**Hand-over after the customer visit: self-steering suction pool cleaner**

The customer supplies accessories to a large pool-equipment manufacturer, which packs a cleaner with its filter pumps. They need a two-wheeled suction cleaner for home pools: it drives itself over the floor and sends the dirt up the hose to the skimmer. They want 20,000 a year. It sells in the middle of the market, and the manufacturer reopens the price every year, so each extra tool and hand operation will be questioned.

What it must do:
- Run on the pump's suction alone, with nothing electrical in the water. The line draws 75 to 130 litres a minute, at up to 0.3 bar below pool pressure.
- At 100 litres a minute, pull 12 N along the floor (hose and slopes) at 6 m a minute or more. It must keep moving at 75.
- Find its own way: straight runs of 2 to 3 m, then a turn of at least 90 degrees, not the same each time. It must get itself out of corners.
- Swallow leaves and 15 mm acorns, and cross drain covers 8 mm high.
- Take standard 38 mm hose. The cuff's seat is a cone, 38 mm at the mouth and 36 mm at a depth of 22 mm. Up to 12 m of hose must not wind up.
- Without hose, fit a carton of 310 x 230 x 260 mm inside, and weigh no more than 2.6 kg dry.
- Open without tools, so that the owner can rinse out sand.
- Last 1,500 hours in chlorinated or salt water with grit, and stand in the sun between uses.

The maker is a plastics moulder with hand assembly. Its presses take tools with moving cores on two sides at most, and its assemblers have ordinary hand drivers.

## Design

**What the water has to do**

A 192 mm wheel fits the 230 mm carton with a handle behind it. At 12 N of pull, the two wheels need 12 × 0.096 = 1.15 N m together. The 6 m a minute is 10 rpm.

The second load case is a stone that jams one wheel at 130 litres a minute, so that the whole stalled torque goes to one side. The third is suction: 0.3 bar over a 44 × 78 mm chamber opening is about 100 N. It presses the chamber's cover shut.

**A turbine that swallows acorns**

A paddle wheel with fixed blades is the simple choice. It lives on the water's speed, 2.7 m/s through a 30 × 20.8 mm inlet. At 100 litres a minute the jet gives 1.67 kg/s × 2.7 m/s = 4.5 N, or 0.13 N m at 30 mm, and half of that at its best speed, before losses. The wheels ask about 0.06 N m of it, which leaves almost nothing for those losses.

I choose six folding vanes on a hub that runs 6 mm off the centre of a 78 mm chamber. They stand open where the water rises, and the rear wall folds them on the way back. The free passage is 24.5 mm in front of the hub and 12.5 mm behind it. The vanes sweep about 65 cm³ a turn and leave about 430 mm² open. At stall that leak holds some 18 kPa, and 18 kPa × 65 cm³ / 2π gives 0.18 N m. The best power is near 470 rpm, at 0.085 N m.

**Gearing to the wheels**

The train is 12:30, 16:26:24 and 12:120, which is 2.5 × 1.5 × 10 = 37.5 to 1. At 470 rpm the wheels make 12.5 rpm, or 7.5 m a minute. The pull asks 1.15 / 37.5 = 0.031 N m of the turbine, and about 0.06 if wet, ungreased gears lose half. At 75 litres a minute the stall torque falls with the square of the flow to 0.10 N m, still enough.

In the jam case the turbine gives 0.18 × 1.3² = 0.30 N m. That is 1.14 N m at the half-shafts and 152 N on one 12-tooth pinion, without losses. Over 6.6 mm of engaged width and module 1.25, with a form factor of 0.25, the root sees about 75 MPa. The shafts are therefore PBT with 30 % glass; the gears that they meet are acetal.

**Turning out of corners**

Stopping one wheel would steer, but a 150 degree turn then takes 2.62 × 244 = 640 mm of travel by the other, and the stopped wheel never backs off a wall. I reverse the left wheel instead. It carries a 120-tooth ring gear and, inside it, an 86-tooth sun gear. Reverse is 1.4 times as fast, so the same turn takes 270 mm.

The left shaft's pinion moves from one gear to the other. It is 17.5 mm across its tips and the gap between the gears is 18.75 mm, so it never meets both. A slide carries it, running 20 degrees downhill to the rear, within 5 degrees of square to the tooth force, so the load hardly pushes it out.

A cam with five notches moves the slide. Six equal gears of 44 and 14 teeth turn it once in 964 turbine turns, or 15.5 m of travel. The notches have different dwells, for estimated turns of 150 to 390 degrees after runs of about 2.4 m.

Two equal springs sit on the tappet's stem. At 1.46 N/mm and 12 mm of compression each gives 17 N. One holds the tappet on the cam. The other pushes the slide to its stop, and gives way when teeth meet tip on tip. It spares a slip clutch: with the slide jammed the cam needs about 0.7 N m, or 32 N on the last 5 mm mesh, about 20 MPa.

**Keeping the suction on the floor**

A fixed skirt that clears an 8 mm cover leaves some 3,200 mm² open along its front and rear edges, five times the inlet's area. Two rows of five loose 46 mm rollers close the space instead. Acetal is 1.4 times as dense as water, so they stay down. The front ones lift 20 mm. The rear ones have hubs that take the tail's load after 2 mm, because the drive's reaction and the hose tip the body back by nearly 3 degrees.

**Materials and moulds**

At 20,000 a year nearly every piece is injection moulded, with walls near 2.5 mm, draft, and side cores on two sides at most. Shells and rims are ASA for the sun. Gears, wheels, bushes and rollers are acetal, which runs wet. The vanes are PP and the tyres TPU, stretched over a bead. One tool makes all six reduction gears. The thrust washer is die-cut PP. Three identical 6 mm rods of 316 stainless are sawn and turned: the main shaft and both roller axles. The two springs are coiled from 316 wire.

**Bought parts and the hose**

Each wheel runs on open 6903 and 6902 bearings with acetal races and glass balls; they can't rust, and grit washes through. Pins, clips, screws and inserts are stainless. There are no cables. The first length of hose pushes onto a swivel with a 36 to 38 mm cone, which turns on the thrust washer.

**Assembly and rinsing**

The chassis comes from its mould with both axle inserts in it; bushes and rollers go in first. The coupler gear is pressed onto the short shaft. The idler, the transfer gear and three reduction gears are threaded on their pins and lowered into open seats. The main shaft follows, with turbine, gears and cam. The steering is built aside with both springs captive, and drops in as one unit under two screws. The long shaft, the retainer and the turbine cover come next, then the wheels. The handle's cap is fixed to the top cover with three screws. The cover goes on last, under two snap latches that a fingertip frees. Slots in the trough drain the gear bays.

**Check against the brief**

- Suction only, 75 to 130 litres a minute: met in layout, as water alone turns the turbine and no part is electrical. Movement at 75 is calculated, to be tested.
- 12 N at 6 m a minute: to be tested. Torque and speed are enough by calculation, with 7.5 m a minute at 0.085 N m, but the tyres' grip depends on the suction under the body. On a level floor at 100 litres a minute it may reach 15 m a minute, so the owner must trim the flow at the skimmer.
- Runs and turns: estimated at 2.4 m and 150 to 390 degrees. At the ends of the cam's float each turn is about 50 degrees shorter, so the shortest is near 100. To be tested, as is leaving corners.
- Acorns: from the inlet up, the driving path is 20.8 mm at its narrowest; under the skirts there are about 18 mm. Leaves and jams are to be tested.
- 8 mm covers: clearance is about 18 mm under the skirts and about 11 mm at the tail's heels, tipped back. Crossing is to be tested.
- Hose: the cone is met, 38.08 mm at the mouth and 36.08 mm at a depth of 22 mm, which presses by 0.08 mm in the cuff. The swivel turns without end, but whether it keeps 12 m of hose from winding up is to be tested.
- Carton: met, 278 × 204 × 228 mm with the tyre lugs at their worst, in 310 × 230 × 260 mm.
- Mass: 2.3 kg estimated, to be weighed.
- Opening without tools: met for the gear bays, once the hose is off. The turbine stays under three screws and is rinsed through the inlet. Whether that clears its sand is open; if it doesn't, snaps must replace those screws. The finger force, estimated under 20 N, is to be tested.
- 1,500 hours, chlorine, salt, grit and sun: to be tested.
- Two-sided tools: met. The chassis has side cores at its left and right, the top cover at its front and rear, and no other piece needs more than two sides.
- Hand drivers: met for every screw. Whether the coupler gear, the steering pinion and the cam follower's pin can be pressed in by hand isn't shown; their push forces have to be worked out. A welded cap and inserts set hot would each need a machine at the bench, so three tapping screws, sunk below the grip, hold the handle's cap, and the two inserts are moulded in, at the price of driving the screws and a longer cycle for the chassis. The mould's pin has to pass the M6 thread, which leaves the stub axles about 6 mm thick behind the inserts. Whether the large bearing's seat sinks there has to be tested. Whether the ASA cracks around the inserts has to be tested.
- Price: not costed. The tools for 33 moulded pieces and the hand assembly have to be priced before release.

Three weak spots remain. A wheel that stalls in reverse pushes the slide with an estimated 6 N at 100 litres a minute, against 8 N of spring. At 130 litres it would be about 10 N, and the pinion may slip out. The return spring must therefore push harder at that end of its stroke, and the cam's torque be worked out again. The long half-shaft, cored to a lattice, also needs a jam test at that flow. So does the slide cap: the slide lifts it with about 190 N, outboard of its two screws, which then take 190 × 17.8 / 4.7 = 720 N together.

design.py (build123d, millimetres) builds the pieces and their assembly, and ends with product, the parts list, where each made piece names the folder of its shop programs. Its other words: bodies: what moves as one, the first standing still; joins: how the copies of a body hold; joints: a tree, each at 0 in the pose drawn; stops: copies that meet at the end of a range; loops: pins that close a linkage; couples: gears, screws, belts and cables; followers: pushed along until they touch; rolls: how it runs on the floor; springs: their two ends; order: each copy with the way it comes from, and how far; show: about six seconds of the product at work; along: threaded on before the wire is fixed; wobbles: wheels off centre; yearly: how many are made in a year; spec: the ratings, loads, sizes and flows of such a product; drives: what moves each axis. Part 1 of 3:

FILE: design.py
"""Two-wheeled suction pool cleaner: a folding-vane turbine drives both wheels, and a slow cam reverses the left one to steer."""

import functools
from math import acos, atan2, copysign, cos, degrees, hypot, pi, radians, sin, sqrt, tan

from build123d import *


# ---------------------------------------------------------------- sizes
# Heights on the body count from the axle, which lies in the seam between chassis and cover.
WALL = 2.5
DRAFT = tan(radians(0.6))
PLAY, PRESS = 0.25, 0.08  # running and press fits of mouldings, on the diameter

# Tyre and wheel
TYRE_R, TYRE_W, TYRE_X = 96, 32, 122
AXLE_Z = TYRE_R
TREAD_R, FIN_PAIRS, SHORT_FIN_W = 89, 60, 24
LUG_R, LUG_AT, LUG_ANGLE = 6.5, 94.5, 35
FACE_R, DOME_R, DOME_STEP_R, DISC_R = 79, 52.5, 33, 16.5
RIM_R, TYRE_BORE_R = 82.6, 80.8  # the tyre is stretched 2 % onto the rim
BEAD_Z, BEAD_H = 24, 0.8  # the rim's bead, which lies in a groove of the tyre
WHEEL_X = 106  # the wheel's inner face
WHEEL_R = 78.7
WEB_Z, CUP_Z, DOME_Z = 10.5, 15, 26.5  # web, screw cups and dome, from that face
RIM_SCREWS, RIM_SCREW_R = 3, 64.5
INNER_BEARING, OUTER_BEARING = (17, 30, 7), (15, 28, 7)  # 6903 and 6902, open, with acetal races and glass balls
INNER_BEARING_Z, OUTER_BEARING_Z, STUB_END, STUB_PLAY = 3, 13.5, 20.8, 0.06
STUB_RIBS, STUB_RIB_R, STUB_WEBS, STUB_WEB_X = (180, 218, 253, 287, 322), 48, (-7, 7), 95.9  # ribs outside the side wall, webs inside
INSERT_D, INSERT_KNURL_D, INSERT_L, AXLE_SCREW_L = 8.2, 8.7, 12.7, 12  # the screw has a locking patch, and ends inside the insert
INSERT_PIN_D = 4.8  # the mould's pin, which draws out through the insert's M6 thread
DISC_H, DISC_FLOOR = 6, 2.3
INSERT_Z = STUB_END + DISC_FLOOR + 0.15 - INSERT_L  # it stands through the disc, so that the screw tightens on metal

# Body: rows of x, half length, height above the seam, width of the chassis's rounded nose
BODY_X, FLANGE_R, FLANGE_T = 102, 84, 3
BARREL = [(39, 88.5, 65.5, 27), (56, 88, 65, 27), (72, 86.5, 65.5, 27), (83, 84.3, 68.5, 27), (91, 82.7, 74.5, 26), (97, 83, 81.5, 23), (100.5, 83.5, 83.3, 20)]
CHANNEL = (36.5, 84.5, 61.5, 25.5)
FLOOR_Z, EAR_Z, SKIRT_Z = -30, 14, -77
TROUGH_Y, TROUGH_Z, INLET_W = (-8, 18), -61, 30
SLOT_W = 2.6
SLOTS = [(-55, -43, -62.5), (43, 55, -62.5), (-58, -28, -55), (28, 66, -55), (-58, -30, -48), (30, 66, -48), (-56, -32, -41), (30, 61, -41)]
SUMP_Y, SUMP_SLOTS = -4, [(17.6, 21.2), (38, 48), (62, 72)]  # drains in the trough's floor, on each side
CHANNEL_END, CHANNEL_STEP = -59.5, 1.2  # under the nose the channel ends in a step
PATCH, PATCH_D = [(76.5, -34), (76.5, -51), (81.5, -51), (81.5, -46), (87, -46), (87, -55), (96.5, -55), (96.5, -34)], 0.2  # seam in the floor under the steering
PIP_X, PIP_ZS, PIP_BALL, PIP_H = 29, (20, 7, -10), 3.4, 0.7

# Hood: rows of y, half width, top. Steps: half width, top and y of the edge, overhang in degrees
HOOD = [(-72, 70, 74), (-55, 71, 85.5), (-42, 71, 92.5), (-25, 70, 98), (-10, 68, 100), (5, 65, 100.5), (20, 60, 99), (35, 54, 93.5), (48, 47, 82), (58, 41, 64)]
HOOD_BASE, HOOD_FULLNESS = 30, 2.65
BROW = (77, -67, 30)
STEPS = [(63, 64, -68.5, 35), (57, 52, -66, 22)]
STEP_SLOPE = 0.8
HOOD_INSIDE = [(0, -60.2), (30, -59.8), (48, -56.9), (54, -55.3), (60, -52.3), (72, -47)]  # plan of the wall behind the steps
HOSE_Y = -10.5
COLLAR_R, COLLAR_BORE_R, COLLAR_Z, COLLAR_TILT = 31, 23, 96.8, 6

# Handle: plan of its outer and inner wall, and the sloping seam under its cap
HANDLE_OUT = [(67, -30), (65, 0), (60, 40), (51, 74), (31, 96), (0, 103)]
HANDLE_IN = [(51, -34), (49, 0), (45, 36), (37, 62), (21, 79), (0, 84)]
SEAM_Z, SEAM_SLOPE = 78.5, 0.35
CAP_Y, CAP_EDGE, CAP_H, CAP_BEVEL = -1, 6, 10, 6
GRIP_W, GRIP_Z = 76, 96  # the hand's opening under the handle
HANDLE_UNDER = [(56, 40), (106, 108)]  # its sloping back
HANDLE_DRAIN, DRAIN_D, VENT_Y, VENT_D = (48, 55), 5, 98, 1.8  # it floods and empties freely

# Latch
LATCH_W, LATCH_T, LATCH_TOP, LATCH_END = 33, 1.8, 17.5, 69.5
RECESS_W, RECESS_D, RECESS_TOP, RECESS_BEVEL = 35, 1.2, 30, 3
POCKET_W, POCKET_Z, POCKET_Y = 25, (14.5, 25), 74
CATCH_Y, CATCH_Z, CATCH_RIB, LIP_Z, SLIT_Z = (64, 72), -20, 2, -29, -23
HOOK_BARB, BARB = 0.85, 0.7  # a fingertip in the notch, behind the latch's lip, frees the lower one with under 20 N

# Rollers
ROLLER_D, ROLLER_WALL, ROLLER_PITCH, ROLLER_GAP, SEGMENTS = 46, 1.8, 39.5, 0.4, 5
ROLLER_YS = (-36, 48.8)
DIMPLE_ROWS, DIMPLE_PITCH, DIMPLE_BALL, DIMPLE_DEPTH = 30, 5.2, 7.5, 0.35
ROD_D, ROD_L, ROLLER_RODS = 6, 209, [(-21, -63), (45, -76)]  # as a roller drops, it swings toward its skirt
TAIL_BORE, TAIL_HUB_L, HEEL_R = 16, 30, 7  # the tail rollers lift 2 mm, then carry the body at 3 degrees nose up
ROD_BUSH_D, ROD_BUSH_L, ROD_FLANGE_D, ROD_FLANGE_T = 10, 3.8, 13, 0.8
CLIP_GROOVE_D, CLIP_D, CLIP_T, CLIP_X = 4, 9.3, 0.7, 102.4  # DIN 6799 4

# Gears
PRESSURE_ANGLE = radians(25)
DRIVE_M, FACE_W, SECOND_W, PINION_W = 1.25, 8, 7.2, 7.4
PINION_TEETH, TRANSFER_TEETH, IDLER_TEETH, COUPLER_TEETH, RING_TEETH, SUN_TEETH = 12, (30, 16), 26, 24, 120, 86  # 37.5 to 1 ahead
STEER_M, SMALL_TEETH, LARGE_TEETH, LARGE_W, STACK_PITCH, STAGES = 1, 14, 44, 5, 6.5, 6  # the cam turns once in 26 turns of the wheels
SHAFT_Y = -DRIVE_M * (RING_TEETH - PINION_TEETH) / 2
SECOND_Y = SHAFT_Y + DRIVE_M * (COUPLER_TEETH + IDLER_TEETH) / 2
FIRST_Y = SECOND_Y + DRIVE_M * (IDLER_TEETH + TRANSFER_TEETH[1]) / 2
MAIN_Y = FIRST_Y + DRIVE_M * (TRANSFER_TEETH[0] + PINION_TEETH) / 2
STACK_Y = MAIN_Y - STEER_M * (SMALL_TEETH + LARGE_TEETH) / 2
INNER_RAIL, DRIVE_RAIL, STACK_RAIL, GUIDE_RAIL = 31.5, 53, 73.7, 81.1  # their inner faces
GEAR_X = INNER_RAIL + WALL + 0.4
SECOND_X = 44  # inner face of the idler and the coupler gear
PIN_X, TRANSFER_PIN_D, TRANSFER_PIN_L, STACK_PIN_L = 29, 4, 28, 50

# Turbine
CHAMBER_R, CHAMBER_X, CHAMBER_OFFSET = 39, 22, 6  # its rear wall folds the vanes on their way back
CHAMBER_Y = MAIN_Y - CHAMBER_OFFSET
KEEL_R, KEEL_Y = 43.5, MAIN_Y - 4
RIM_X, RIM_Y = CHAMBER_X + 2.8, KEEL_R + 8  # the chamber's joint face, about the keel's axis
HUB_R, HUB_X, HUB_NECK_R, HUB_GAP_R = 20.5, 21.3, 8.9, 9.6
VANES, VANE_AT, VANE_W, VANE_T, BEAD_R, TIP_R = 6, 16.4, 42, 1.8, 2.5, 2
VANE_ROOT, VANE_R, VANE_SWEEP, VANE_LEAN, VANE_FOLD = 5.1, 16, 70, 15, 45
VANE_CHORD = degrees(atan2(VANE_R * (1 - cos(radians(VANE_SWEEP))), VANE_ROOT + VANE_R * sin(radians(VANE_SWEEP))))
NECK_R, NECK_Z, BORE_R, LID_T = 22, 73, 15.5, 3
CONE_TIP_D, CONE_MOUTH_D, CONE_L = 36, 38, 22  # the push-in cone of 38 mm pool hose: a male end's tip, a cuff's mouth
HOOKS, HOOK_W, HOOK_Z = 4, 12, -4  # the swivel ring's, from the neck's top
SPIGOT_ROOT_D, SWIVEL_FLANGE_R, SWIVEL_FLANGE_T, WASHER_T = 38.7, 21.5, 2.5, 1
CUFF_Z, CUFF_L, CUFF_D = 104, 25, 48
HOSE_D, HOSE_ROOT_D, HOSE_PITCH, HOSE_RIBS = 43, 38, 6.4, 17  # only the first part of the leader hose

# Half-shafts
SHAFT_D, STEP_R, HEX_AF, PINION_X, BALL_X = 10, 6.2, 8.4, 105.2, 6.4 - SECOND_X  # the step stays clear of the tips of both wheel gears
COUPLER_HUB_R, COUPLER_FLOOR, SOCKET_L = 7, 1.2, 11
BUSH_D, BUSH_L, BUSH_GRIP, BUSH_FLANGE_D, BUSH_FLANGE_T, BUSH_BARB, BUSH_SLIT = 14, 8, 2.9, 16.6, 1.5, 0.3, 2.2
SHAFT_CLIP, SHAFT_CLIP_X, CLIP_RECESS = (8, 16.3, 1), 82.8, 0.8  # DIN 6799 8, and the depth of its recess in the slide

# Steering. The slide runs back and down, nearly square to the tooth force of either mesh, so that the load doesn't push its pinion out.
# u runs back along the slide from the long shaft, and v up across it.
SLIDE_X, SLIDE_TILT, SLIDE_T, SLIDE_R, SLIDE_L = 91.5, 20, 15, 10.5, 37
ROCKER_R, TRUNNION_D, KEEPER_R, KEEPER_GRIP, KEEPER_BARB, KEEPER_BARB_W = 6.6, 4, 8.9, 1.6, 0.35, 3.8
TRAVEL, OVERRUN = 5.8, 0.5  # the cam lifts the tappet further than the slide can go, so the chassis's stop sets the mesh
GUIDE_PLAY, CAM_PLAY, GUIDE_Y, ROOF_END = 0.15, 0.15, -52.5, -19.5
CAM_R, CAM_T, FOLLOWER_R, FOLLOWER_W, FOLLOWER_PIN = 38, 4, 4, 4.6, (3, 10)
CAM_CLEAR = 1.8  # room on each side of the cam in the slide cap's roof, for its end float on the main shaft
CAM_DWELLS, CAM_DROP, CAM_SEAT, CAM_RISE, CAM_LEAD = (2, 6, 0, 4, 10), 3, 9, 13, 7  # degrees, for turns of 150 to 390 degrees after runs of 2.4 m
CAM_BOW = 0.7  # the rise flattens as the springs' force grows: 0.5 N m on the cam, 0.7 with the slide jammed
STEM_D, STEM_V, HEAD_W, SEAT_T, TAPPET_SPARE = 6, 16, 10.4, 2.2, 0.8
SPRING_D, SPRING_WIRE, SPRING_COILS, SPRING_FREE, SPRING_L = 8.8, 0.9, 8, 28, 16
CAM_U, CAM_V = ((MAIN_Y - SHAFT_Y) * f(radians(SLIDE_TILT)) for f in (cos, sin))
FOLLOWER_U = CAM_U - sqrt((CAM_R + FOLLOWER_R) ** 2 - (CAM_V - STEM_V) ** 2)
NOTCH_R = hypot(CAM_U - FOLLOWER_U - OVERRUN - TRAVEL, CAM_V - STEM_V) - FOLLOWER_R
HEAD_U = FOLLOWER_U - FOLLOWER_R - 0.6 - SEAT_T
LUG_U = HEAD_U - SPRING_L - SEAT_T
SEAT_U = LUG_U - OVERRUN - CLIP_T - SPRING_L
STROKE = OVERRUN + TRAVEL + GUIDE_PLAY
STEM_CLIPS = (SEAT_U + SPRING_L, SEAT_U - SEAT_T - STROKE - CLIP_T)  # their front faces
LEDGE_V, ROOF_V = SLIDE_R + GUIDE_PLAY, 2 * STEM_V - SLIDE_R

# Tapping screws 3.5 x 13 and their bosses
SCREW_D, SCREW_L, PILOT_D, BOSS_D = 3.5, 13, 2.8, 7
LID_SCREWS = [(0, -48), (-34, 52), (34, 52)]
RETAINER_SCREWS = [(-DRIVE_RAIL - 4, y) for y in (-24, 44)]
CAP_SCREWS = [(GUIDE_RAIL - 2.7, y) for y in (-48.5, -24)]
HANDLE_SCREWS, HANDLE_SEAT = [(0, 89.4, 11), (-52.6, 20, 26), (52.6, 20, 26)], 3.5  # x, y and the boss's depth under the handle's seam; the heads' seat over it


# ---------------------------------------------------------------- plain forms
def faceted(*levels):
    """A solid with flat faces through polygons whose sides are parallel from level to level."""
    sides = [(a[k - 1], a[k], b[k], b[k - 1]) for a, b in zip(levels, levels[1:]) for k in range(len(a))]
    return Solid(Shell([Face(Wire.make_polygon(corners)) for corners in (levels[0], levels[-1], *sides)])).fix()


def block(x0, x1, y0, y1, z0, z1, lean=0.0):
    """A block with this plan at z0, whose sides lean in toward z1."""
    (x0, x1), (y0, y1) = sorted((x0, x1)), sorted((y0, y1))
    return faceted(*([(x0 + d, y0 + d, z), (x1 - d, y0 + d, z), (x1 - d, y1 - d, z), (x0 + d, y1 - d, z)] for z, d in ((z0, 0), (z1, lean * abs(z1 - z0)))))


def across(points, x0, x1):
    """An outline of (y, z), drawn out along x."""
    return Solid.extrude(Face(Wire.make_polygon([(x0, y, z) for y, z in points])), (x1 - x0, 0, 0))


def along(points, y0, y1):
    """An outline of (x, z), drawn out along y."""
    return Solid.extrude(Face(Wire.make_polygon([(x, y0, z) for x, z in points])), (0, y1 - y0, 0))


def rod(r, x0, x1, y=0, z=0):
    """A cylinder along x."""
    return Solid.make_cylinder(r, abs(x1 - x0), Plane((min(x0, x1), y, z), x_dir=(0, 0, 1), z_dir=(1, 0, 0)))


def arch(r, x0, x1, y=0):
    """The upper half of a cylinder along x."""
    rim = Wire([Edge.make_three_point_arc((x0, y - r, 0), (x0, y, r), (x0, y + r, 0)), Edge.make_line((x0, y + r, 0), (x0, y - r, 0))])
    return Solid.extrude(Face(rim), (x1 - x0, 0, 0))


def outline(points, plane=Plane.XY):
    """A closed wire. A corner is (u, v); a list of one point is the middle of an arc, a longer list lies on a smooth curve."""
    edges, last, via = [], points[0], []
    for point in [*points[1:], points[0]]:
        if isinstance(point, list):
            via = point
            continue
        run = [plane.from_local_coords((*p, 0)) for p in (last, *via, point)]
        edges.append(Edge.make_line(*run) if not via else Edge.make_three_point_arc(*run) if len(via) == 1 else Edge.make_spline(run))
        last, via = point, []
    return Wire(edges)


def turned(points):
    """An outline of (r, z), revolved about z."""
    return Solid.revolve(Face(outline(points, Plane.XZ)), 360, Axis.Z)


def post(r0, z0, r1, z1, x=0, y=0):
    """A cone or cylinder along z."""
    return turned([(0, z0), (r0, z0), (r1, z1), (0, z1)]).moved(Pos(x, y))


def bore(r, z0, z1, lead=0.4):
    """A bore along z with a lead-in of this length at each end."""
    mouth = r + min(lead, 0.4)
    return turned([(0, z0), (mouth, z0), (r, z0 + lead), (r, z1 - lead), (mouth, z1), (0, z1)])


def dome(ball, high):
    """A cap of a ball, its crown at the origin and its flat side down."""
    angle = acos(1 - high / ball)
    return turned([(0, -high), (ball * sin(angle), -high), [(ball * sin(angle / 2), ball * (cos(angle / 2) - 1))], (0, 0)])


def polar(r, angle):
    return r * cos(radians(angle)), r * sin(radians(angle))


def on_slide(u, v):
    """The (y, z) of a point of the steering slide."""
    (a, b), (c, d) = polar(u, -SLIDE_TILT), polar(v, 90 - SLIDE_TILT)
    return SHAFT_Y + a + c, b + d


def sloping(u0, u1, v0, v1, x0=70, x1=110):
    """A block that lies along the steering slide."""
    return across([on_slide(u, v) for u, v in ((u0, v0), (u1, v0), (u1, v1), (u0, v1))], x0, x1)


def hexagon(*levels):
    """A hexagon through levels of (across flats, z), with two corners on x."""
    return faceted(*([(*polar(af / sqrt(3), 60 * k), z) for k in range(6)] for af, z in levels))


def both(shape, plane=Plane.YZ):
    return [shape, shape.mirror(plane)]


def one(*shapes):
    return shapes[0].fuse(*shapes[1:]).clean().solids()[0]


def smooth(rows, count):
    """Rows at even steps of their first number, on curves that never overshoot the given ones."""
    rates = [[(v - u) / (b[0] - a[0]) for u, v in zip(a, b)] for a, b in zip(rows, rows[1:])]
    slopes = [rates[0], *([2 * p * q / (p + q) if p * q > 0 else 0 for p, q in zip(a, b)] for a, b in zip(rates, rates[1:])), rates[-1]]
    out = []
    for i in range(count):
        at = rows[0][0] + (rows[-1][0] - rows[0][0]) * i / (count - 1)
        k = max(j for j in range(len(rows) - 1) if rows[j][0] <= at)
        h = rows[k + 1][0] - rows[k][0]
        t = (at - rows[k][0]) / h
        out.append([(1 + 2 * t) * (1 - t) ** 2 * a + t * (1 - t) ** 2 * h * p + t * t * (3 - 2 * t) * b + t * t * (t - 1) * h * q for a, b, p, q in zip(rows[k], rows[k + 1], slopes[k], slopes[k + 1])])
    return out


def inset(rows, wall):
    """The same rows, a wall further in."""
    near = [(rows[max(k - 1, 0)], rows[min(k + 1, len(rows) - 1)]) for k in range(len(rows))]
    return [(row[0], *(row[i] - wall * hypot(1, (b[i] - a[i]) / (b[0] - a[0])) for i in range(1, len(row)))) for row, (a, b) in zip(rows, near)]


def tooth_wire(module, teeth, z=0, thin=0.1, turn=0, grow=0, tip=1, root=1.25):
    """Involute teeth, each thinned by so many modules for backlash. The first lies on x, or turn pitches further; grow adds stock for draft."""
    pitch = module * teeth / 2
    base, low, high = pitch * cos(PRESSURE_ANGLE), pitch - root * module + grow, pitch + tip * module + grow

    def half(r):
        angle = acos(min(base / r, 1))
        return degrees((pi / 2 - thin) / teeth + tan(PRESSURE_ANGLE) - PRESSURE_ANGLE - tan(angle) + angle + grow * (1 + sin(angle)) / (r * cos(angle)))

    radii = [low + (high - low) * k / 4 for k in range(5)] if teeth < 20 else [low, pitch, high]
    points = []
    for k in range(teeth):
        middle = 360 * (k + turn) / teeth
        for flank in ([polar(r, middle - half(r)) for r in radii], [polar(r, middle + half(r)) for r in radii[::-1]]):
            points += [flank[0], flank[1:-1], flank[-1]]
    return outline(points, Plane.XY.offset(z))


def toothed(module, teeth, z0, z1, **form):
    return Solid.extrude(Face(tooth_wire(module, teeth, z0, **form)), (0, 0, z1 - z0))


# ---------------------------------------------------------------- the body's skin
def oval(x, y, z, half, high, start, end):
    return Edge.make_ellipse(half, high, Plane((x, y, z), x_dir=(0, 1, 0), z_dir=(1, 0, 0)), start, end)


def barrel_section(x, half, high, nose, wall):
    drop = -0.2 * wall
    return Wire([oval(x, 0, drop, half, high - drop, 0, 180), Edge.make_line((x, -half, drop), (x, half, drop))])


def tub_section(x, half, high, nose, wall):
    top, low, flat, pull = 0.2 * wall, FLOOR_Z + wall, half - nose, 0.55
    noses = [Edge.make_bezier((x, s * half, top), (x, s * (half - 0.3), pull * low), (x, s * (flat + pull * nose), low), (x, s * flat, low)) for s in (-1, 1)]
    return Wire([noses[0], Edge.make_line((x, -flat, low), (x, flat, low)), noses[1], Edge.make_line((x, half, top), (x, -half, top))])


@functools.cache
def body(section, wall=0):
    """The barrel above the seam, or the tub below it, with the channel round its middle; with a wall, the room inside."""
    rows = [(row[0], *row[1:3], row[3] - wall) for row in smooth(BARREL, 14)]
    rows = [(*row[:3], nose[3]) for row, nose in zip(inset(rows, wall), rows)]
    rows[0] = (rows[0][0] + wall, *rows[0][1:])
    middle = (CHANNEL[0] + wall, *(size - 1.2 * wall for size in CHANNEL[1:]))
    shoulder = Solid.make_loft([section(*row, wall) for row in rows])
    channel = Solid.make_loft([section(s * row[0], *row[1:], wall) for s, row in ((-1, rows[0]), (-1, middle), (1, middle), (1, rows[0]))], ruled=True)
    return one(channel, *both(shoulder))


def hood_section(y, half, top):
    power = 2 / HOOD_FULLNESS
    turns = [0, 4, 13, 28, 45, 62, 77, 86, 90]
    side = [(half * max(cos(radians(t)), 0) ** power if t < 90 else 0, HOOD_BASE + (top - HOOD_BASE) * sin(radians(t)) ** power) for t in turns]
    points = [(x, y, z) for x, z in side + [(-x, z) for x, z in side[-2::-1]]]
    return Wire([Edge.make_spline(points, parameters=list(range(len(points)))), Edge.make_line(points[-1], points[0])])


@functools.cache
def hood(wall=0):
    return Solid.make_loft([hood_section(*row) for row in inset(smooth(HOOD, 14), wall)])


def overhang(top, y, angle):
    """What lies in front of a step's overhanging face."""
    slope = tan(radians(angle))
    return across([(y - 20 * slope, top + 20), (y + (top - 20) * slope, 20), (-120, 20), (-120, top + 20)], -90, 90)


@functools.cache
def hood_room(wall):
    """The room under the hood, behind its steps."""
    plan = [(-x, y) for x, y in HOOD_INSIDE[:0:-1]] + HOOD_INSIDE
    levels = []
    for z in (20, 110):
        shift, lean = wall - WALL, DRAFT * (z - 55)
        front = [(x, y + shift + lean) for x, y in plan]
        levels.append(outline([front[0], front[1:-1], front[-1], (plan[-1][0], HOOD[-1][0] - wall - lean), (plan[0][0], HOOD[-1][0] - wall - lean)], Plane.XY.offset(z)))
    return (hood(wall) & Solid.make_loft(levels, ruled=True)).solids()[0]


def seam(y):
    return SEAM_Z + SEAM_SLOPE * y


def handle_loft(plan, *levels):
    """The handle's plan through levels of (height over its seam, how far it is drawn in)."""
    points = plan + [(-x, y) for x, y in plan[-2::-1]]
    run = [0]
    for a, b in zip(points, points[1:]):
        run.append(run[-1] + hypot(b[0] - a[0], b[1] - a[1]))
    wires = []
    for lift, d in levels:
        moved = []
        for k, (x, y) in enumerate(points):
            (ax, ay), (bx, by) = points[max(k - 1, 0)], points[min(k + 1, len(points) - 1)]
            step = d / hypot(bx - ax, by - ay)
            x, y = x - (by - ay) * step, y + (bx - ax) * step * (0 < k < len(points) - 1)
            moved.append((x, y, seam(y) + lift))
        wires.append(Wire([Edge.make_spline(moved, parameters=run), Edge.make_line(moved[-1], moved[0])]))
    return Solid.make_loft(wires, ruled=True)


def under_handle(wall=0):
    """The hand's opening, and what lies behind the handle's sloping back."""
    wires = []
    for y, more in ((30, 0), (140, 3)):
        half, top, r = GRIP_W / 2 + wall + more, GRIP_Z + wall + more, 14 + wall
        k = r * (1 - sqrt(0.5))
        wires.append(outline([(-half, 1), (half, 1), (half, top - r), [(half - k, top - k)], (half - r, top), (r - half, top), [(k - half, top - k)], (-half, top - r)], Plane.XZ.offset(-y)))
    (y0, z0), (y1, z1) = HANDLE_UNDER
    d = wall * hypot(y1 - y0, z1 - z0) / (z1 - z0)
    return [Solid.make_loft(wires, ruled=True), across([(y0 - d, 1), (y0 - d, z0), (y1 - d, z1), (140, z1 + 1), (140, 1)], -72, 72)]


def cap_room(gap=0):
    """Where the handle's cap sits."""
    y = CAP_Y - gap
    return across([(y, seam(y)), (130, seam(130)), (130, 160), (y + 1, 160)], -90, 90)


def handle_posts(r0, low, r1, high):
    """A post at each of the handle's screws, between two heights over the seam."""
    return [post(r0, seam(y) + low, r1, seam(y) + high, x, y) for x, y, _ in HANDLE_SCREWS]


def handle_body():
    return handle_loft(HANDLE_OUT, (-64, -1), (CAP_EDGE, 0.1), (CAP_H, CAP_BEVEL)).cut(handle_loft(HANDLE_IN, (-66, 1), (CAP_H + 2, -0.2)))


def above_tip(wall=0):
    """What lies over the handle's pointed front ends."""
    top, low = seam(CAP_Y) + CAP_H + 1.5 - 1.3 * wall, 60 - 1.3 * wall
    return across([(CAP_Y + 2, top), (-32, low), (-50, low), (-50, 130), (CAP_Y + 2, 130)], -90, 90)


def tip_rooms(wall):
    """They are cored from inside."""
    room = handle_loft(HANDLE_OUT, (-50, wall - 0.8), (CAP_EDGE - wall / 2, wall + 0.1), (CAP_H - wall, CAP_BEVEL + wall / 3)).cut(above_tip(wall))
    return both((room & block(45, 80, -20, CAP_Y - wall + 0.6, 40, 100, DRAFT)).solids()[0])


COLLAR_AT = Pos(0, HOSE_Y, COLLAR_Z) * Rot(COLLAR_TILT, 0, 0)


def pip(y, z, slope):
    """Four small domes on the channel's floor, left and right, front and rear, where this faces slope degrees above the horizontal."""
    out, up = polar(PIP_H, slope)
    return [dome(PIP_BALL, PIP_H + 0.6).moved(Pos(sx * PIP_X, sy * (y + out), z + up) * Rot(sy * (slope - 90), 0, 0)) for sx in (-1, 1) for sy in (-1, 1)]


def on_barrel(z, depth=0):
    """How far the channel's floor, or a recess in it, lies from the axle at height z."""
    return (CHANNEL[1] - depth) * sqrt(1 - (z / (CHANNEL[2] - depth)) ** 2)


def on_nose(t, depth=0):
    """The same under the seam: (distance, height) at t, from 0 at the seam to 1 at the floor."""
    half, nose, low = CHANNEL[1] - depth, CHANNEL[3] - depth, FLOOR_Z + depth
    poles = [(half, 0), (half - 0.3, 0.55 * low), (half - 0.45 * nose, low), (half - nose, low)]
    weights = [(1 - t) ** 3, 3 * t * (1 - t) ** 2, 3 * t * t * (1 - t), t**3]
    return tuple(sum(w * p[i] for w, p in zip(weights, poles)) for i in (0, 1))


def cover_recess():
    """The latch's recess above the seam, with a bevelled rim and round corners."""
    half, wires = RECESS_W / 2, []
    rows = [(half + RECESS_BEVEL, -0.2, RECESS_TOP - 4), (half, RECESS_D, RECESS_TOP - 3), (half - 1, RECESS_D, RECESS_TOP - 0.9), (half - 3, RECESS_D, RECESS_TOP)]
    for x, depth, top in [(-x, *rest) for x, *rest in rows] + rows[::-1]:
        floor, rim = [(on_barrel(z, depth), z) for z in (-2, 0.2 * top, 0.4 * top, 0.6 * top, 0.8 * top, top)], top + RECESS_BEVEL
        wires.append(outline([(100, -2), floor[0], floor[1:-1], floor[-1], (on_barrel(rim, -0.4), rim), (100, rim + 1)], Plane.YZ.offset(x)))
    return Solid.make_loft(wires, ruled=True)


def chassis_recess():
    """The same under the seam."""
    half, wires = RECESS_W / 2, []
    for x, depth in ((-half - RECESS_BEVEL, -0.2), (-half, RECESS_D), (half, RECESS_D), (half + RECESS_BEVEL, -0.2)):
        floor = [on_nose(t, depth) for t in (-0.02, 0.1, 0.25, 0.4, 0.55, 0.7, 0.85)]
        wires.append(outline([(100, 1), floor[0], floor[1:-1], floor[-1], (floor[-1][0] - 1, FLOOR_Z - 3), (100, FLOOR_Z - 3)], Plane.YZ.offset(x)))
    return Solid.make_loft(wires, ruled=True)


def latch_pocket():
    low, top = POCKET_Z
    return faceted(*([(-w, y, z0), (w, y, z0), (w, y, z1), (-w, y, z1)] for y, w, z0, z1 in ((-POCKET_Y, POCKET_W / 2 - 0.8, low + 0.05, top), (-100, POCKET_W / 2 + 2, low - 0.25, top + 1))))


# ---------------------------------------------------------------- shells
@functools.cache
def make_top_cover():
    x0 = BODY_X - FLANGE_T
    with BuildPart() as cover:
        add(body(barrel_section))
        # Round end flanges
        add(both((arch(FLANGE_R, x0 - 2, BODY_X + 1) & along([(x0, -1), (BODY_X, -1), (BODY_X - 90 * DRAFT, 89), (x0 - 90 * DRAFT, 89)], -90, 90)).solids()[0]))
        # Hood with its three arched steps
        add(hood().cut(overhang(*BROW)))
        for half, top, y, angle in STEPS:
            add(Solid.make_loft([hood_section(y + d, half + 0.15 * d, top + STEP_SLOPE * d) for d in (-3, 20)], ruled=True).cut(overhang(top, y, angle)))
        # Handle: a trough under the cap, and a pointed tip in front of it
        trough = handle_loft(HANDLE_OUT, (-62, WALL + 1), (4, WALL - 0.2)).cut(handle_loft(HANDLE_IN, (-64, -WALL - 1), (6, 0.2 - WALL)))
        trough = (trough & block(-90, 90, CAP_Y + WALL - 1, 130, 130, 20, DRAFT)).cut(*under_handle(WALL))
        add(handle_body().cut(cap_room(0.1), above_tip(), block(-90, 90, -60, 130, -20, HOOD_BASE + 5), *under_handle()).cut(trough))
        # Bosses in the trough for the cap's screws
        add([post(BOSS_D / 2 + depth * DRAFT, seam(y) - depth, BOSS_D / 2, seam(y) + 2, x, y).cut(cap_room()) for x, y, depth in HANDLE_SCREWS])
        add(handle_posts(PILOT_D / 2 - 0.1, HANDLE_SEAT - SCREW_L - 0.5, PILOT_D / 2, 2), mode=Mode.SUBTRACT)
        # The room inside; the end walls leave the chassis's ears free
        ends = both(along([(x0 + 0.3, EAR_Z + 0.3), (110, EAR_Z + 0.3), (110, 95), (x0 + 0.3 - 80 * DRAFT, 95)], -95, 95))
        add(body(barrel_section, WALL).cut(*ends), mode=Mode.SUBTRACT)
        add(hood_room(WALL), mode=Mode.SUBTRACT)
        add(tip_rooms(WALL), mode=Mode.SUBTRACT)
        add(both((rod(FLANGE_R - 3.3, x0 - 1, BODY_X + 1) & block(-110, 110, -90, 90, -1, EAR_Z + 0.3)).solids()[0]), mode=Mode.SUBTRACT)
        # Drains at the low ends of the handle's trough
        add(both(post(DRAIN_D / 2, 42, DRAIN_D / 2, 56, *HANDLE_DRAIN)), mode=Mode.SUBTRACT)
        # Seat of the collar
        add(COLLAR_AT * turned([(24, -1.5), (COLLAR_R + 1, -1.8), (COLLAR_R + 1, -3.5), (COLLAR_BORE_R + 4.5, -7), (24, -7)]))
        add(COLLAR_AT * turned([(0, -9), (COLLAR_BORE_R + 2.1, -9), (COLLAR_BORE_R + 2.1, -4.3), (COLLAR_R - 0.1, -1.5), (COLLAR_R + 1.5, 8), (0, 8)]), mode=Mode.SUBTRACT)
        # Recess and pocket for each latch
        add(both(cover_recess(), Plane.XZ), mode=Mode.SUBTRACT)
        add(both((block(-POCKET_W / 2 - 2, POCKET_W / 2 + 2, -90, 2 - POCKET_Y, 40, POCKET_Z[0] + 0.3, DRAFT * 1.2) & body(barrel_section, WALL * 0.7)).solids()[0], Plane.XZ))
        add(both(latch_pocket(), Plane.XZ), mode=Mode.SUBTRACT)
        for z in PIP_ZS[:2]:
            add(pip(on_barrel(z), z, degrees(atan2(z * CHANNEL[1] ** 2, on_barrel(z) * CHANNEL[2] ** 2))))
    return cover.part


def cap_hollow(wall):
    hollow = handle_loft(HANDLE_OUT, (-2, wall - 0.1), (CAP_EDGE - wall / 2, wall + 0.1), (CAP_H - wall, CAP_BEVEL + wall / 3)).cut(handle_loft(HANDLE_IN, (-4, 0.1 - wall), (CAP_H, -0.3 - wall)))
    return (hollow & block(-90, 90, CAP_Y + wall, 130, 60, 140, DRAFT)).solids()[0]


@functools.cache
def make_handle_cap():
    with BuildPart() as cap:
        add(handle_body() & cap_room())
        # The hollow leaves a cup standing round each screw, which sinks its head below the grip
        add(cap_hollow(2).cut(*handle_posts(5.6, -5, 5.8, 12)).solids(), mode=Mode.SUBTRACT)
        add([*handle_posts(1.9, -3, 1.9, HANDLE_SEAT + 1), *handle_posts(3.7, HANDLE_SEAT, 3.8, 14)], mode=Mode.SUBTRACT)
        # Tongue that locates it in the handle's trough
        tongue = handle_loft(HANDLE_OUT, (-2.5, WALL + 0.1), (CAP_EDGE + 1, WALL - 0.9)).cut(handle_loft(HANDLE_OUT, (-3.5, WALL + 1.3), (CAP_EDGE + 2, WALL + 1.5)))
        add(tongue & block(-90, 90, 22, 130, 140, 60, DRAFT))
        add(hood(-0.15), mode=Mode.SUBTRACT)
        # Air vent at its highest point, on the rear bevel
        add(post(VENT_D / 2, seam(VENT_Y) + CAP_EDGE, VENT_D / 2, seam(VENT_Y) + CAP_H + 1, 0, VENT_Y), mode=Mode.SUBTRACT)
    return cap.part


def make_collar():
    r = COLLAR_BORE_R
    with BuildPart() as collar:
        with BuildSketch(Plane.XZ):
            add(Face(outline([(r, -9), (r + 1.6, -9), (r + 2.5, -7.5), (r + 2.5, -7.05), (r + 1.97, -7.05), (r + 2.02, -4.3), (COLLAR_R - 0.2, -1.5), (COLLAR_R, -0.2), (COLLAR_R - 0.3, 0.3), (COLLAR_R - 1.8, 0.3), (r + 0.2, -2.4)])))
        revolve(axis=Axis.Z)
    return collar.part


def keel(wall=0):
    """The round keel under the turbine and the cam, and the trough below it."""
    reach = BODY_X - 1.5
    belly = rod(KEEL_R + WALL - wall, -reach, reach, KEEL_Y) & block(-110, 110, -60, 80, -60, FLOOR_Z + wall + 1)
    (y0, y1), lean = TROUGH_Y, 28 * DRAFT
    return [belly.solids()[0], across([(y0 + wall - lean, TROUGH_Z + 28), (y0 + wall, TROUGH_Z + wall), (y1 - wall, TROUGH_Z + wall), (y1 - wall + lean, TROUGH_Z + 28)], -reach, reach)]


@functools.cache
def tub_room(wall):
    return one(body(tub_section, wall), *keel(wall))


def chamber_pockets(grow=0):
    """The hollows under the chamber's joint face, open to the underside."""
    x, y = CHAMBER_X + 0.5 + grow, RIM_Y - WALL + 0.2 + grow
    return block(-x, x, KEEL_Y - y, KEEL_Y + y, -KEEL_R - 6, grow - WALL, DRAFT).cut(rod(CHAMBER_R + WALL - grow, -40, 40, CHAMBER_Y), keel(grow)[1]).solids()


def catch_pockets(grow=0):
    """The notches under the noses that the latches hook into."""
    x = LATCH_W / 2 + 0.6 + grow
    return both(block(-x, x, CATCH_Y[0] - grow, CATCH_Y[1] + grow, CATCH_Z + grow, FLOOR_Z - 2, -DRAFT), Plane.XZ)


@functools.cache
def drain_slots():
    with BuildPart() as slots:
        with BuildSketch(Plane.XY.offset(FLOOR_Z - 1)):
            for x1, x2, y in SLOTS:
                with Locations(((x1 + x2) / 2, y)):
                    SlotOverall(x2 - x1, SLOT_W)
        extrude(amount=WALL + 1.3)
    return slots.solids()


def side_holes(side):
    """The bores through one side wall, from outside; the short shaft's goes on through the rail."""
    x0, x1 = side * (BODY_X - 4), side * (BODY_X + 1)
    holes = [axis_at(side * BODY_X, y, -side, z) * turned([(0, -1), (ROD_D / 2 + 1.35, -1), (ROD_D / 2 + 0.05, 0.3), (ROD_D / 2 + 0.05, 4), (0, 4)]) for y, z in ROLLER_RODS]
    if side < 0:
        return holes + [rod(BUSH_D / 2, 1 - DRIVE_RAIL, x1, SHAFT_Y)]
    r, u0, u1 = STEP_R + 0.7, -0.3, TRAVEL + 0.7
    slot = outline([on_slide(u0, -r), on_slide(u1, -r), [on_slide(u1 + r, 0)], on_slide(u1, r), on_slide(u0, r), [on_slide(u0 - r, 0)]], Plane.YZ.offset(x0))
    keyhole = one(rod(ROD_BUSH_D / 2, x0, x1, MAIN_Y), rod(ROD_FLANGE_D / 2, BODY_X - ROD_FLANGE_T, x1, MAIN_Y))
    return holes + [Solid.extrude(Face(slot), (x1 - x0, 0, 0)), keyhole]


def shaft_slot(side):
    """The main shaft drops through it into its seat."""
    r, x0 = ROD_D / 2 + 0.05, side * (BODY_X - 4)
    edge = [(r, 0), (r + 0.15, EAR_Z - 1), (r + 2, EAR_Z + 1)]
    slot = outline([*((MAIN_Y + u, z) for u, z in edge), *((MAIN_Y - u, z) for u, z in edge[::-1]), [(MAIN_Y, -r)]], Plane.YZ.offset(x0))
    return Solid.extrude(Face(slot), (side * 5, 0, 0))


def axis_at(x, y, side=1, z=0):
    """Lays a round piece's z axis along +x or -x, with its own x toward the rear."""
    return Location(Plane((x, y, z), x_dir=(0, 1, 0), z_dir=(side, 0, 0)))


def stub_bore():
    """The moulded-in insert's seat, and the bore that its pin leaves behind it."""
    foot, r, pin = BODY_X - 4 - WHEEL_X, (INSERT_D - PRESS) / 2, INSERT_PIN_D / 2
    return turned([(0, foot), (pin - 0.1, foot), (pin, INSERT_Z), (r, INSERT_Z), (r, STUB_END + 1), (0, STUB_END + 1)])


@functools.cache
def make_chassis():
    x0, inside = BODY_X - FLANGE_T + 0.2, tub_room(WALL / 2)

    def upright(x, y0, y1, top=0, thick=WALL):
        return block(x, x + copysign(thick, x), y0, y1, top, TROUGH_Z, -DRAFT)

    with BuildPart() as chassis:
        add(body(tub_section))
        add(keel())
        # Side walls, each with a heel for the tail rollers' rod, and the two skirts that the rollers close against
        y, z = ROLLER_RODS[1]
        toe = [(y + u, z + v) for u, v in (polar(HEEL_R, turn) for turn in (-115, -70, -25))]
        heel = Solid.extrude(Face(outline([(y - 19, SKIRT_Z + 2), toe[0], [toe[1]], toe[2], (y + 19, z + 24), (y - 19, z + 24)], Plane.YZ.offset(x0 - 1))), (5, 0, 0))
        cheek = one((rod(FLANGE_R, x0 - 1, x0 + 4) & block(0, 110, -90, 90, SKIRT_Z, 0)).solids()[0], heel)
        add(both((cheek & along([(x0 + 90 * DRAFT - 0.3, -90), (BODY_X, -90), (BODY_X, 0), (x0 - 0.3, 0)], -90, 90)).solids()[0]))
        for y, way in zip(TROUGH_Y, (1, -1)):
            add(across([(y, TROUGH_Z + WALL / 2), (y + way * 0.2, SKIRT_Z), (y + way * 2.2, SKIRT_Z), (y + way * 2.45, TROUGH_Z + WALL / 2)], -BODY_X + 1, BODY_X - 1))
        add(tub_room(WALL) & along([(-x0, TROUGH_Z), (x0, TROUGH_Z), (x0 + 66 * DRAFT, 5), (-x0 - 66 * DRAFT, 5)], -95, 95), mode=Mode.SUBTRACT)
        # Ears that carry the shafts and locate the cover
        ear = x0 - TROUGH_Z * DRAFT
        add(both((rod(FLANGE_R - 3.6, x0, BODY_X + 1) & along([(ear, 0), (BODY_X, 0), (BODY_X, EAR_Z), (ear + EAR_Z * DRAFT, EAR_Z)], -90, 90)).solids()[0]))
        # Lower half of the turbine's chamber, and the throat over the inlet
        frame = block(-RIM_X, RIM_X, KEEL_Y - RIM_Y, KEEL_Y + RIM_Y, 0, TROUGH_Z, -DRAFT)
        chamber = one(rod(CHAMBER_R, -30, 30, CHAMBER_Y), keel(WALL)[1]) & block(-CHAMBER_X, CHAMBER_X, -60, 80, 1, TROUGH_Z, DRAFT)
        add((frame & inside).cut(chamber))
        add(chamber_pockets(), mode=Mode.SUBTRACT)
        add([upright(s * (INLET_W / 2 + 0.2), TROUGH_Y[0], TROUGH_Y[1], -CHAMBER_R - 2, 1.6) & inside for s in (-1, 1)])
        # Rails for the gear pins, the bush and the slide
        rails = [upright(-INNER_RAIL, SECOND_Y - 5.5, FIRST_Y + 5.5), upright(-DRIVE_RAIL, -95, 44), upright(INNER_RAIL, -34, STACK_Y + 5.5), upright(STACK_RAIL, GUIDE_Y + 1, STACK_Y + 8), upright(GUIDE_RAIL, GUIDE_Y + 1, CAP_SCREWS[1][1] + 3)]
        rails += [block(s * 23, s * (INNER_RAIL + 1), y - 0.9, y + 0.9, -8, TROUGH_Z, -DRAFT) for s, y in ((-1, -24), (1, -24))]
        # A cradle holds the coupler gear while the short shaft is pressed in
        cradle = 0.3 - SECOND_X
        rails.append(block(cradle, cradle + 2, -95, SHAFT_Y + 11, 0, FLOOR_Z, -DRAFT / 2))
        # The slide's bed: two sloping ribs, with a stop at each end
        nose, tail = SHAFT_Y - SLIDE_R - 0.02, SLIDE_L + TRAVEL + GUIDE_PLAY
        foot, crest = (nose - on_slide(0, -LEDGE_V)[0]) / cos(radians(SLIDE_TILT)), on_slide(tail, 0)
        bed = across([(-90, 0), (nose - 0.5, 0), (nose, -0.5), on_slide(foot, -LEDGE_V), on_slide(tail, -LEDGE_V), crest, (crest[0] + 2, crest[1]), (crest[0] + 2.5, FLOOR_Z), (-90, FLOOR_Z)], 80, 100)
        rails += [(bed & block(SLIDE_X + s * 3.2, SLIDE_X + s * 5, -95, 0, 0, FLOOR_Z, -DRAFT)).solids()[0] for s in (-1, 1)]
        # The floor keeps its wall over the channel's step
        rails.append(block(-CHANNEL[0] - 1, CHANNEL[0] + 1, -75, CHANNEL_END + 1.5, FLOOR_Z + WALL + CHANNEL_STEP, FLOOR_Z + 1, -0.4))
        # Webs behind each stub axle; under the cam they reach further in
        for s in (-1, 1):
            rails += [block(s * x, s * (BODY_X - 1.5), y - w, y + w, top, TROUGH_Z, -DRAFT) for y in STUB_WEBS for x, w, top in ((STUB_WEB_X, 1.1, 0), (80, 1.3, -CAM_R - 1.5))]
        # A pad brings the side wall to the rail's thickness, for the same bush
        pad = block(WALL - BODY_X, 1 - BODY_X, SHAFT_Y - 8.5, SHAFT_Y + 8.5, 8.5, FLOOR_Z, -DRAFT / 2)
        rails.append(pad)
        add(pad & block(-110, 0, -90, 0, 0, EAR_Z))
        # Screw bosses, each tied to a wall; the slide cap's are square, and bridge two rails
        screws = LID_SCREWS + RETAINER_SCREWS
        rails += [block(STACK_RAIL + 1, GUIDE_RAIL + 1, y - 3, y + 3, 0, TROUGH_Z, -DRAFT) for _, y in CAP_SCREWS]
        ties = [(0, -38), (-23, 52), (23, 52)]
        rails += [post(BOSS_D / 2, 0, BOSS_D / 2 - TROUGH_Z * DRAFT, TROUGH_Z, x, y) for x, y in screws]
        rails += [block(min(x, u) - 0.8, max(x, u) + 0.8, min(y, v) - 0.8, max(y, v) + 0.8, -4, TROUGH_Z, -DRAFT) for (x, y), (u, v) in zip(LID_SCREWS, ties)]
        clear = block(-RIM_X + 1, RIM_X - 1, KEEL_Y - RIM_Y + 1, KEEL_Y + RIM_Y - 1, 1, TROUGH_Z - 1)
        add(Compound(rails[0].fuse(*rails[1:]).solids()).cut(clear) & inside)
        add([post(PILOT_D / 2, 0, PILOT_D / 2 - 0.27, FLOOR_Z + WALL + 0.5, x, y) for x, y in screws + CAP_SCREWS], mode=Mode.SUBTRACT)
        add(arch(BUSH_D / 2 + 3, -DRIVE_RAIL - 4, 1 - DRIVE_RAIL, SHAFT_Y) & block(-DRIVE_RAIL, -DRIVE_RAIL - WALL, -90, -40, 0, 12, DRAFT))
        # Seats
        seats = [rod(HUB_GAP_R, -RIM_X - 1, RIM_X + 1, MAIN_Y), rod(ROD_D / 2 + 0.05, -DRIVE_RAIL + 1, -DRIVE_RAIL - 4, MAIN_Y)]
        seats += [rod(TRANSFER_PIN_D / 2, -PIN_X, -PIN_X - TRANSFER_PIN_L, y) for y in (FIRST_Y, SECOND_Y)] + [rod(ROD_D / 2, PIN_X, PIN_X + STACK_PIN_L, STACK_Y)]
        add([*seats, rod(COUPLER_HUB_R + 0.5, cradle - 1, cradle + 3, SHAFT_Y), shaft_slot(-1), shaft_slot(1)], mode=Mode.SUBTRACT)
        # Stub axles with a slip seat for each bearing. Their ribs reach into the wheel, and end in the bearing's shoulder
        r1, r2, foot = (INNER_BEARING[0] - STUB_PLAY) / 2, (OUTER_BEARING[0] - STUB_PLAY) / 2, BODY_X - WHEEL_X - 1
        stub = turned([(0, foot), (r1 + 0.1, foot), (r1, INNER_BEARING_Z), (r1, INNER_BEARING_Z + INNER_BEARING[2]), (r2, OUTER_BEARING_Z), (r2, STUB_END - 0.4), (r2 - 0.4, STUB_END), (0, STUB_END)])
        crest = INNER_BEARING_Z - 0.6
        rib = along([(r2, foot), (STUB_RIB_R, foot), (STUB_RIB_R - 1, crest), (r1 + 2, crest), (r1 + 1.4, INNER_BEARING_Z), (r2, INNER_BEARING_Z)], -2, 2) & block(0, 60, -1.6, 1.6, INNER_BEARING_Z, foot, -DRAFT)
        add(both(axis_at(WHEEL_X, 0) * one(stub, *(Rot(0, 0, turn) * rib for turn in STUB_RIBS))))
        for side in (-1, 1):
            add([axis_at(side * WHEEL_X, 0, side) * stub_bore(), *side_holes(side)], mode=Mode.SUBTRACT)
        # Inlet and drain slots
        add(block(-INLET_W / 2, INLET_W / 2, TROUGH_Y[0] + WALL + 0.1, TROUGH_Y[1] - WALL - 0.1, TROUGH_Z - 1, TROUGH_Z + WALL + 0.01), mode=Mode.SUBTRACT)
        add(drain_slots(), mode=Mode.SUBTRACT)
        # The gear bays drain into the suction space
        with BuildSketch(Plane.XY.offset(TROUGH_Z - 1)):
            for x1, x2 in SUMP_SLOTS:
                with Locations(*((s * (x1 + x2) / 2, SUMP_Y) for s in (-1, 1))):
                    SlotOverall(x2 - x1, SLOT_W)
        extrude(amount=WALL + 1.01, mode=Mode.SUBTRACT)
        # The channel's step and the seam in the floor
        add(block(-CHANNEL[0], CHANNEL[0], -75, CHANNEL_END, FLOOR_Z + CHANNEL_STEP, FLOOR_Z - 1, -1), mode=Mode.SUBTRACT)
        with BuildSketch(Plane.XY.offset(FLOOR_Z + PATCH_D)):
            Polygon(*PATCH, align=None)
        extrude(amount=1, dir=(0, 0, -1), mode=Mode.SUBTRACT)
        # Recess, notch and rib for each latch
        add(both(chassis_recess(), Plane.XZ), mode=Mode.SUBTRACT)
        add([pocket & inside for pocket in catch_pockets(2.2)])
        add([pocket.cut(block(-CATCH_RIB / 2, CATCH_RIB / 2, -90, 90, CATCH_Z + 1, FLOOR_Z - 3, DRAFT)) for pocket in catch_pockets()], mode=Mode.SUBTRACT)
        y, z = on_nose(0.21)
        add(pip(y, z, -19))
    return chassis.part


def latch_wire(x, g):
    """The latch's side view: hook, strap, finger lip and ramped barb; g takes stock off all round, for draft."""
    inner, outer = RECESS_D - 0.1 - g, RECESS_D - 0.1 - LATCH_T + g
    hook = POCKET_Z[0] + 0.05 + g
    catch = next(on_nose(k / 200, RECESS_D)[1] for k in range(200) if on_nose(k / 200, RECESS_D)[0] <= CATCH_Y[1]) + BARB - g
    behind = on_barrel(hook, 1.2 * WALL) - 0.25 - g
    points = [(on_barrel(LATCH_TOP - 1.5, outer), LATCH_TOP - 1.5), [(on_barrel(8, outer), 8)], on_nose(0, outer), [on_nose(t, outer) for t in (0.2, 0.4, 0.55)], on_nose(0.66, outer),
              (LATCH_END + LATCH_T - g, LIP_Z + 0.8), [(LATCH_END + LATCH_T / 2, LIP_Z + g)], (LATCH_END + g, LIP_Z + 0.8), (LATCH_END + g, catch - 1.4),
              (CATCH_Y[1] - 0.7, catch), (CATCH_Y[1] - 0.15 - g, catch), (CATCH_Y[1] - g, catch - BARB - g), on_nose(0.6, inner), [on_nose(t, inner) for t in (0.45, 0.3, 0.15)], on_nose(0, inner), [(on_barrel(7, inner), 7)],
              (on_barrel(hook, inner), hook), (behind + 0.15, hook), (behind, hook - HOOK_BARB), (behind - 0.8, hook - HOOK_BARB), (POCKET_Y + 1.5 + g, hook + 0.6), (POCKET_Y + 1.5 + g, LATCH_TOP - g), (on_barrel(LATCH_TOP, outer) - 1.2, LATCH_TOP - g)]
    return outline(points, Plane.YZ.offset(x))


def latch_slit():
    return block(-CATCH_RIB / 2 - 0.3, CATCH_RIB / 2 + 0.3, 60, 95, SLIT_Z, -45, -DRAFT)


def make_latch():
    half, hook = LATCH_W / 2, POCKET_W / 2 - 1.5
    with BuildPart() as latch:
        add(Solid.make_loft([latch_wire(-half, 0.2), latch_wire(0, 0), latch_wire(half, 0.2)], ruled=True))
        # The hook is narrower than the strap, whose top corners are round
        beside = [(on_barrel(z, RECESS_D - 0.4), z) for z in (POCKET_Z[0] - 2, LATCH_TOP + 1)]
        add(both(across([*beside, (70, LATCH_TOP + 1), (70, POCKET_Z[0] - 2)], hook, half + 1)), mode=Mode.SUBTRACT)
        corner = outline([(half - 3, LATCH_TOP + 0.1), [(half - 0.8, LATCH_TOP - 0.8)], (half + 0.1, LATCH_TOP - 3), (half + 1, LATCH_TOP + 1)], Plane.XZ.offset(-70))
        add(both(Solid.extrude(Face(corner), (0, 25, 0))), mode=Mode.SUBTRACT)
        add(latch_slit(), mode=Mode.SUBTRACT)
    return latch.part


# ---------------------------------------------------------------- wheels and rollers
def fin(half, top, corner):
    foot, k = TREAD_R - 5, corner * (1 - sqrt(0.5))
    edge = top - 0.4
    side = outline([(foot, -half), (edge - corner, -half), [(edge - k, k - half)], (edge, corner - half), [(top, 0)], (edge, half - corner), [(edge - k, half - k)], (edge - corner, half), (foot, half)], Plane.XZ.offset(-2))
    wedge = [[(foot - 1, d - 1.5, z), (top + 1, d - 0.75, z), (top + 1, 0.75 - d, z), (foot - 1, 1.5 - d, z)] for z, d in ((-18, 0.19), (0, 0), (18, 0.19))]
    return (Solid.extrude(Face(side), (0, -4, 0)) & faceted(*wedge)).solids()[0]


def lug_hollow(grow=0):
    """Coring from the tyre's inner side"""
    ends = [(-TYRE_W / 2, 3.4 + grow), (TYRE_W / 2 - 4 + grow, 2.9 + grow)]
    return Solid.make_loft([outline([(TREAD_R, -r), (LUG_AT, -r), [(LUG_AT + r, 0)], (LUG_AT, r), (TREAD_R, r), [(TREAD_R - r, 0)]], Plane.XY.offset(z)) for z, r in ends], ruled=True)

@functools.cache
def make_tyre():
    half, lip, groove = TYRE_W / 2, 12.7, WHEEL_X + BEAD_Z - TYRE_X
    fins = fin(half - 0.2, TYRE_R, 6.5), fin(SHORT_FIN_W / 2, TYRE_R - 0.3, 2)
    with BuildPart() as tyre:
        with BuildSketch(Plane.XZ):
            add(Face(outline([(TYRE_BORE_R + 0.15, -half), (TREAD_R - 5.5, -half), (TREAD_R - 2.3, 1.7 - half), (TREAD_R - 0.3, 5.5 - half), (TREAD_R, -0.6), (TREAD_R + 2.5, -0.4), (TREAD_R + 2.5, 0.4), (TREAD_R, 0.6),
                              (TREAD_R - 0.3, half - 5.5), (TREAD_R - 2.3, half - 1.7), (TREAD_R - 5.5, half), (FACE_R + 0.15, half), (FACE_R + 0.1, lip), (TYRE_BORE_R - 0.2, lip),
                              (TYRE_BORE_R - 0.15, groove + 2.5), (TYRE_BORE_R + BEAD_H - 0.15, groove), (TYRE_BORE_R + BEAD_H - 0.15, groove - 0.8), (TYRE_BORE_R - 0.1, groove - 1.3)])))
        revolve(axis=Axis.Z)
        # Long and short fins by turns; the climbing lug takes the place of three
        add([Rot(0, 0, 180 * k / FIN_PAIRS) * fins[k % 2] for k in range(2, 2 * FIN_PAIRS - 1)], clean=False)
        lug = [outline([(TREAD_R - 4, -r), (LUG_AT, -r), [(LUG_AT + r, 0)], (LUG_AT, r), (TREAD_R - 4, r)], Plane.XY.offset(z)) for z, r in ((0.5 - half, LUG_R - 0.3), (0, LUG_R), (half - 0.5, LUG_R - 0.3))]
        add(Solid.make_loft(lug, ruled=True), clean=False)
        add(lug_hollow(), mode=Mode.SUBTRACT, clean=False)
    return tyre.part


@functools.cache
def make_wheel():
    r1, r2, z1, ring = (INNER_BEARING[1] - PRESS) / 2, (OUTER_BEARING[1] - PRESS) / 2, INNER_BEARING_Z, WHEEL_R
    with BuildPart() as wheel:
        with BuildSketch(Plane.XZ):
            add(Face(outline([
                (r1 + 0.3, z1), (r1 + 2.1, z1), (r1 + 2.35, 21.8), (19.2, 22), (19.4, 23.6), [(26, 22.3)], (DOME_STEP_R, 20.3), [(42, 17.6)], (DOME_R - 2.9, 14.2), (DOME_R - 2.7, 0), (DOME_R - 1, 0), (DOME_R - 1, FACE_W),
                (70, FACE_W), (70, 0), (ring, 0), (ring - 0.13, WEB_Z), (DOME_R, WEB_Z), (DOME_R - 0.2, 15.8), [(43.5, 19.7)], (DOME_STEP_R + 1, 22.6), (DOME_STEP_R, 23.7), [(25, 25.5)], (DISC_R + 0.5, DOME_Z),
                (DISC_R + 0.45, 24.3), (r2 + 0.3, 24.3), (r2, OUTER_BEARING_Z + OUTER_BEARING[2]), (r2, OUTER_BEARING_Z), (r2 - 0.8, OUTER_BEARING_Z), (r1 - 0.9, z1 + INNER_BEARING[2]), (r1, z1 + INNER_BEARING[2]), (r1, z1 + 0.3)])))
        revolve(axis=Axis.Z)
        # Ribs under the dome, and cups that sink the rim's screws
        rib = block(0, DOME_R, -0.7, 0.7, z1 + 1, 26, -DRAFT) & turned([(r1 + 1.5, 3), (DOME_R - 2, 3), (DOME_R - 2, 15), (DOME_STEP_R, 21.5), (19, 24.3), (18.5, 23), (r1 + 1.5, 23)])
        with PolarLocations(0, 6, 30):
            add(rib)
        with PolarLocations(RIM_SCREW_R, RIM_SCREWS):
            add(post(6.3, WEB_Z - 1, 6.1, CUP_Z))
            add(turned([(0, FACE_W), (4.1, FACE_W), (4, CUP_Z - WALL), (1.9, CUP_Z - WALL), (1.9, CUP_Z), (0, CUP_Z)]), mode=Mode.SUBTRACT)
        # Ring gear for driving ahead, sun gear for reversing
        add(toothed(DRIVE_M, RING_TEETH, 0, FACE_W, thin=-0.2, tip=1.25, root=1).cut(post(62, -1, 62, FACE_W + 1)), mode=Mode.SUBTRACT, clean=False)
        add(toothed(DRIVE_M, SUN_TEETH, 0, FACE_W, thin=0.2, turn=0.5).cut(post(DOME_R - 1.5, -1, DOME_R - 1.5, FACE_W + 1)), clean=False)
    return wheel.part


RIM_FACE = [(FACE_R, 31.3), [(74, 33), (67, 31.8), (60, 27), (55.5, 21)], (DOME_R + 0.8, 15.5)]  # the white ring's dished face
RIM_BACK = [(DOME_R + 2.9, 14.8), [(57.5, 19.8), (61.6, 25.2), (67.8, 29.5), (73.5, 30.6)], (FACE_R - 2.4, 30)]
RIM_FOOT = -2.2


@functools.cache
def make_rim():
    with BuildPart() as rim:
        with BuildSketch(Plane.XZ):
            add(Face(outline([(FACE_R + 0.65, RIM_FOOT), (FLANGE_R - 0.05, RIM_FOOT), (FLANGE_R, -0.2), (RIM_R, -0.2), (RIM_R, BEAD_Z - 1), (RIM_R + BEAD_H, BEAD_Z - 0.6), (RIM_R + BEAD_H, BEAD_Z), (RIM_R - 0.15, BEAD_Z + 2.5), (RIM_R - 0.2, 28.5), (FACE_R + 0.05, 28.5), *RIM_FACE,
                              (DOME_R + 0.65, WEB_Z + 0.2), (DOME_R + 2.8, WEB_Z + 0.2), *RIM_BACK, (FACE_R - 2.3, 26.2), (FACE_R + 0.33, 26)])))
        revolve(axis=Axis.Z)
        # Screw bosses
        boss = post(BOSS_D / 2, CUP_Z, BOSS_D / 2 + 0.2, 32, RIM_SCREW_R) & turned([(58, 10), (72, 10), (72, 31.5), (67.5, 30.6), (61, 26.2), (58, 22.5)])
        with PolarLocations(0, RIM_SCREWS):
            add(boss)
            add(post(PILOT_D / 2, CUP_Z, PILOT_D / 2 - 0.13, 26.7, RIM_SCREW_R), mode=Mode.SUBTRACT)
    return rim.part


def make_centre_disc():
    with BuildPart() as disc:
        with BuildSketch(Plane.XZ):
            add(Face(outline([(INSERT_KNURL_D / 2 + 0.15, 0), (8.4, 0), (8.5, DISC_H - 2), (DISC_R, DISC_H - 2), (DISC_R, DISC_H - 0.4), (DISC_R - 0.4, DISC_H), (6.2, DISC_H), (5.7, DISC_H - 0.5), (5.6, DISC_FLOOR), (INSERT_KNURL_D / 2 + 0.15, DISC_FLOOR)])))
        revolve(axis=Axis.Z)
    return disc.part
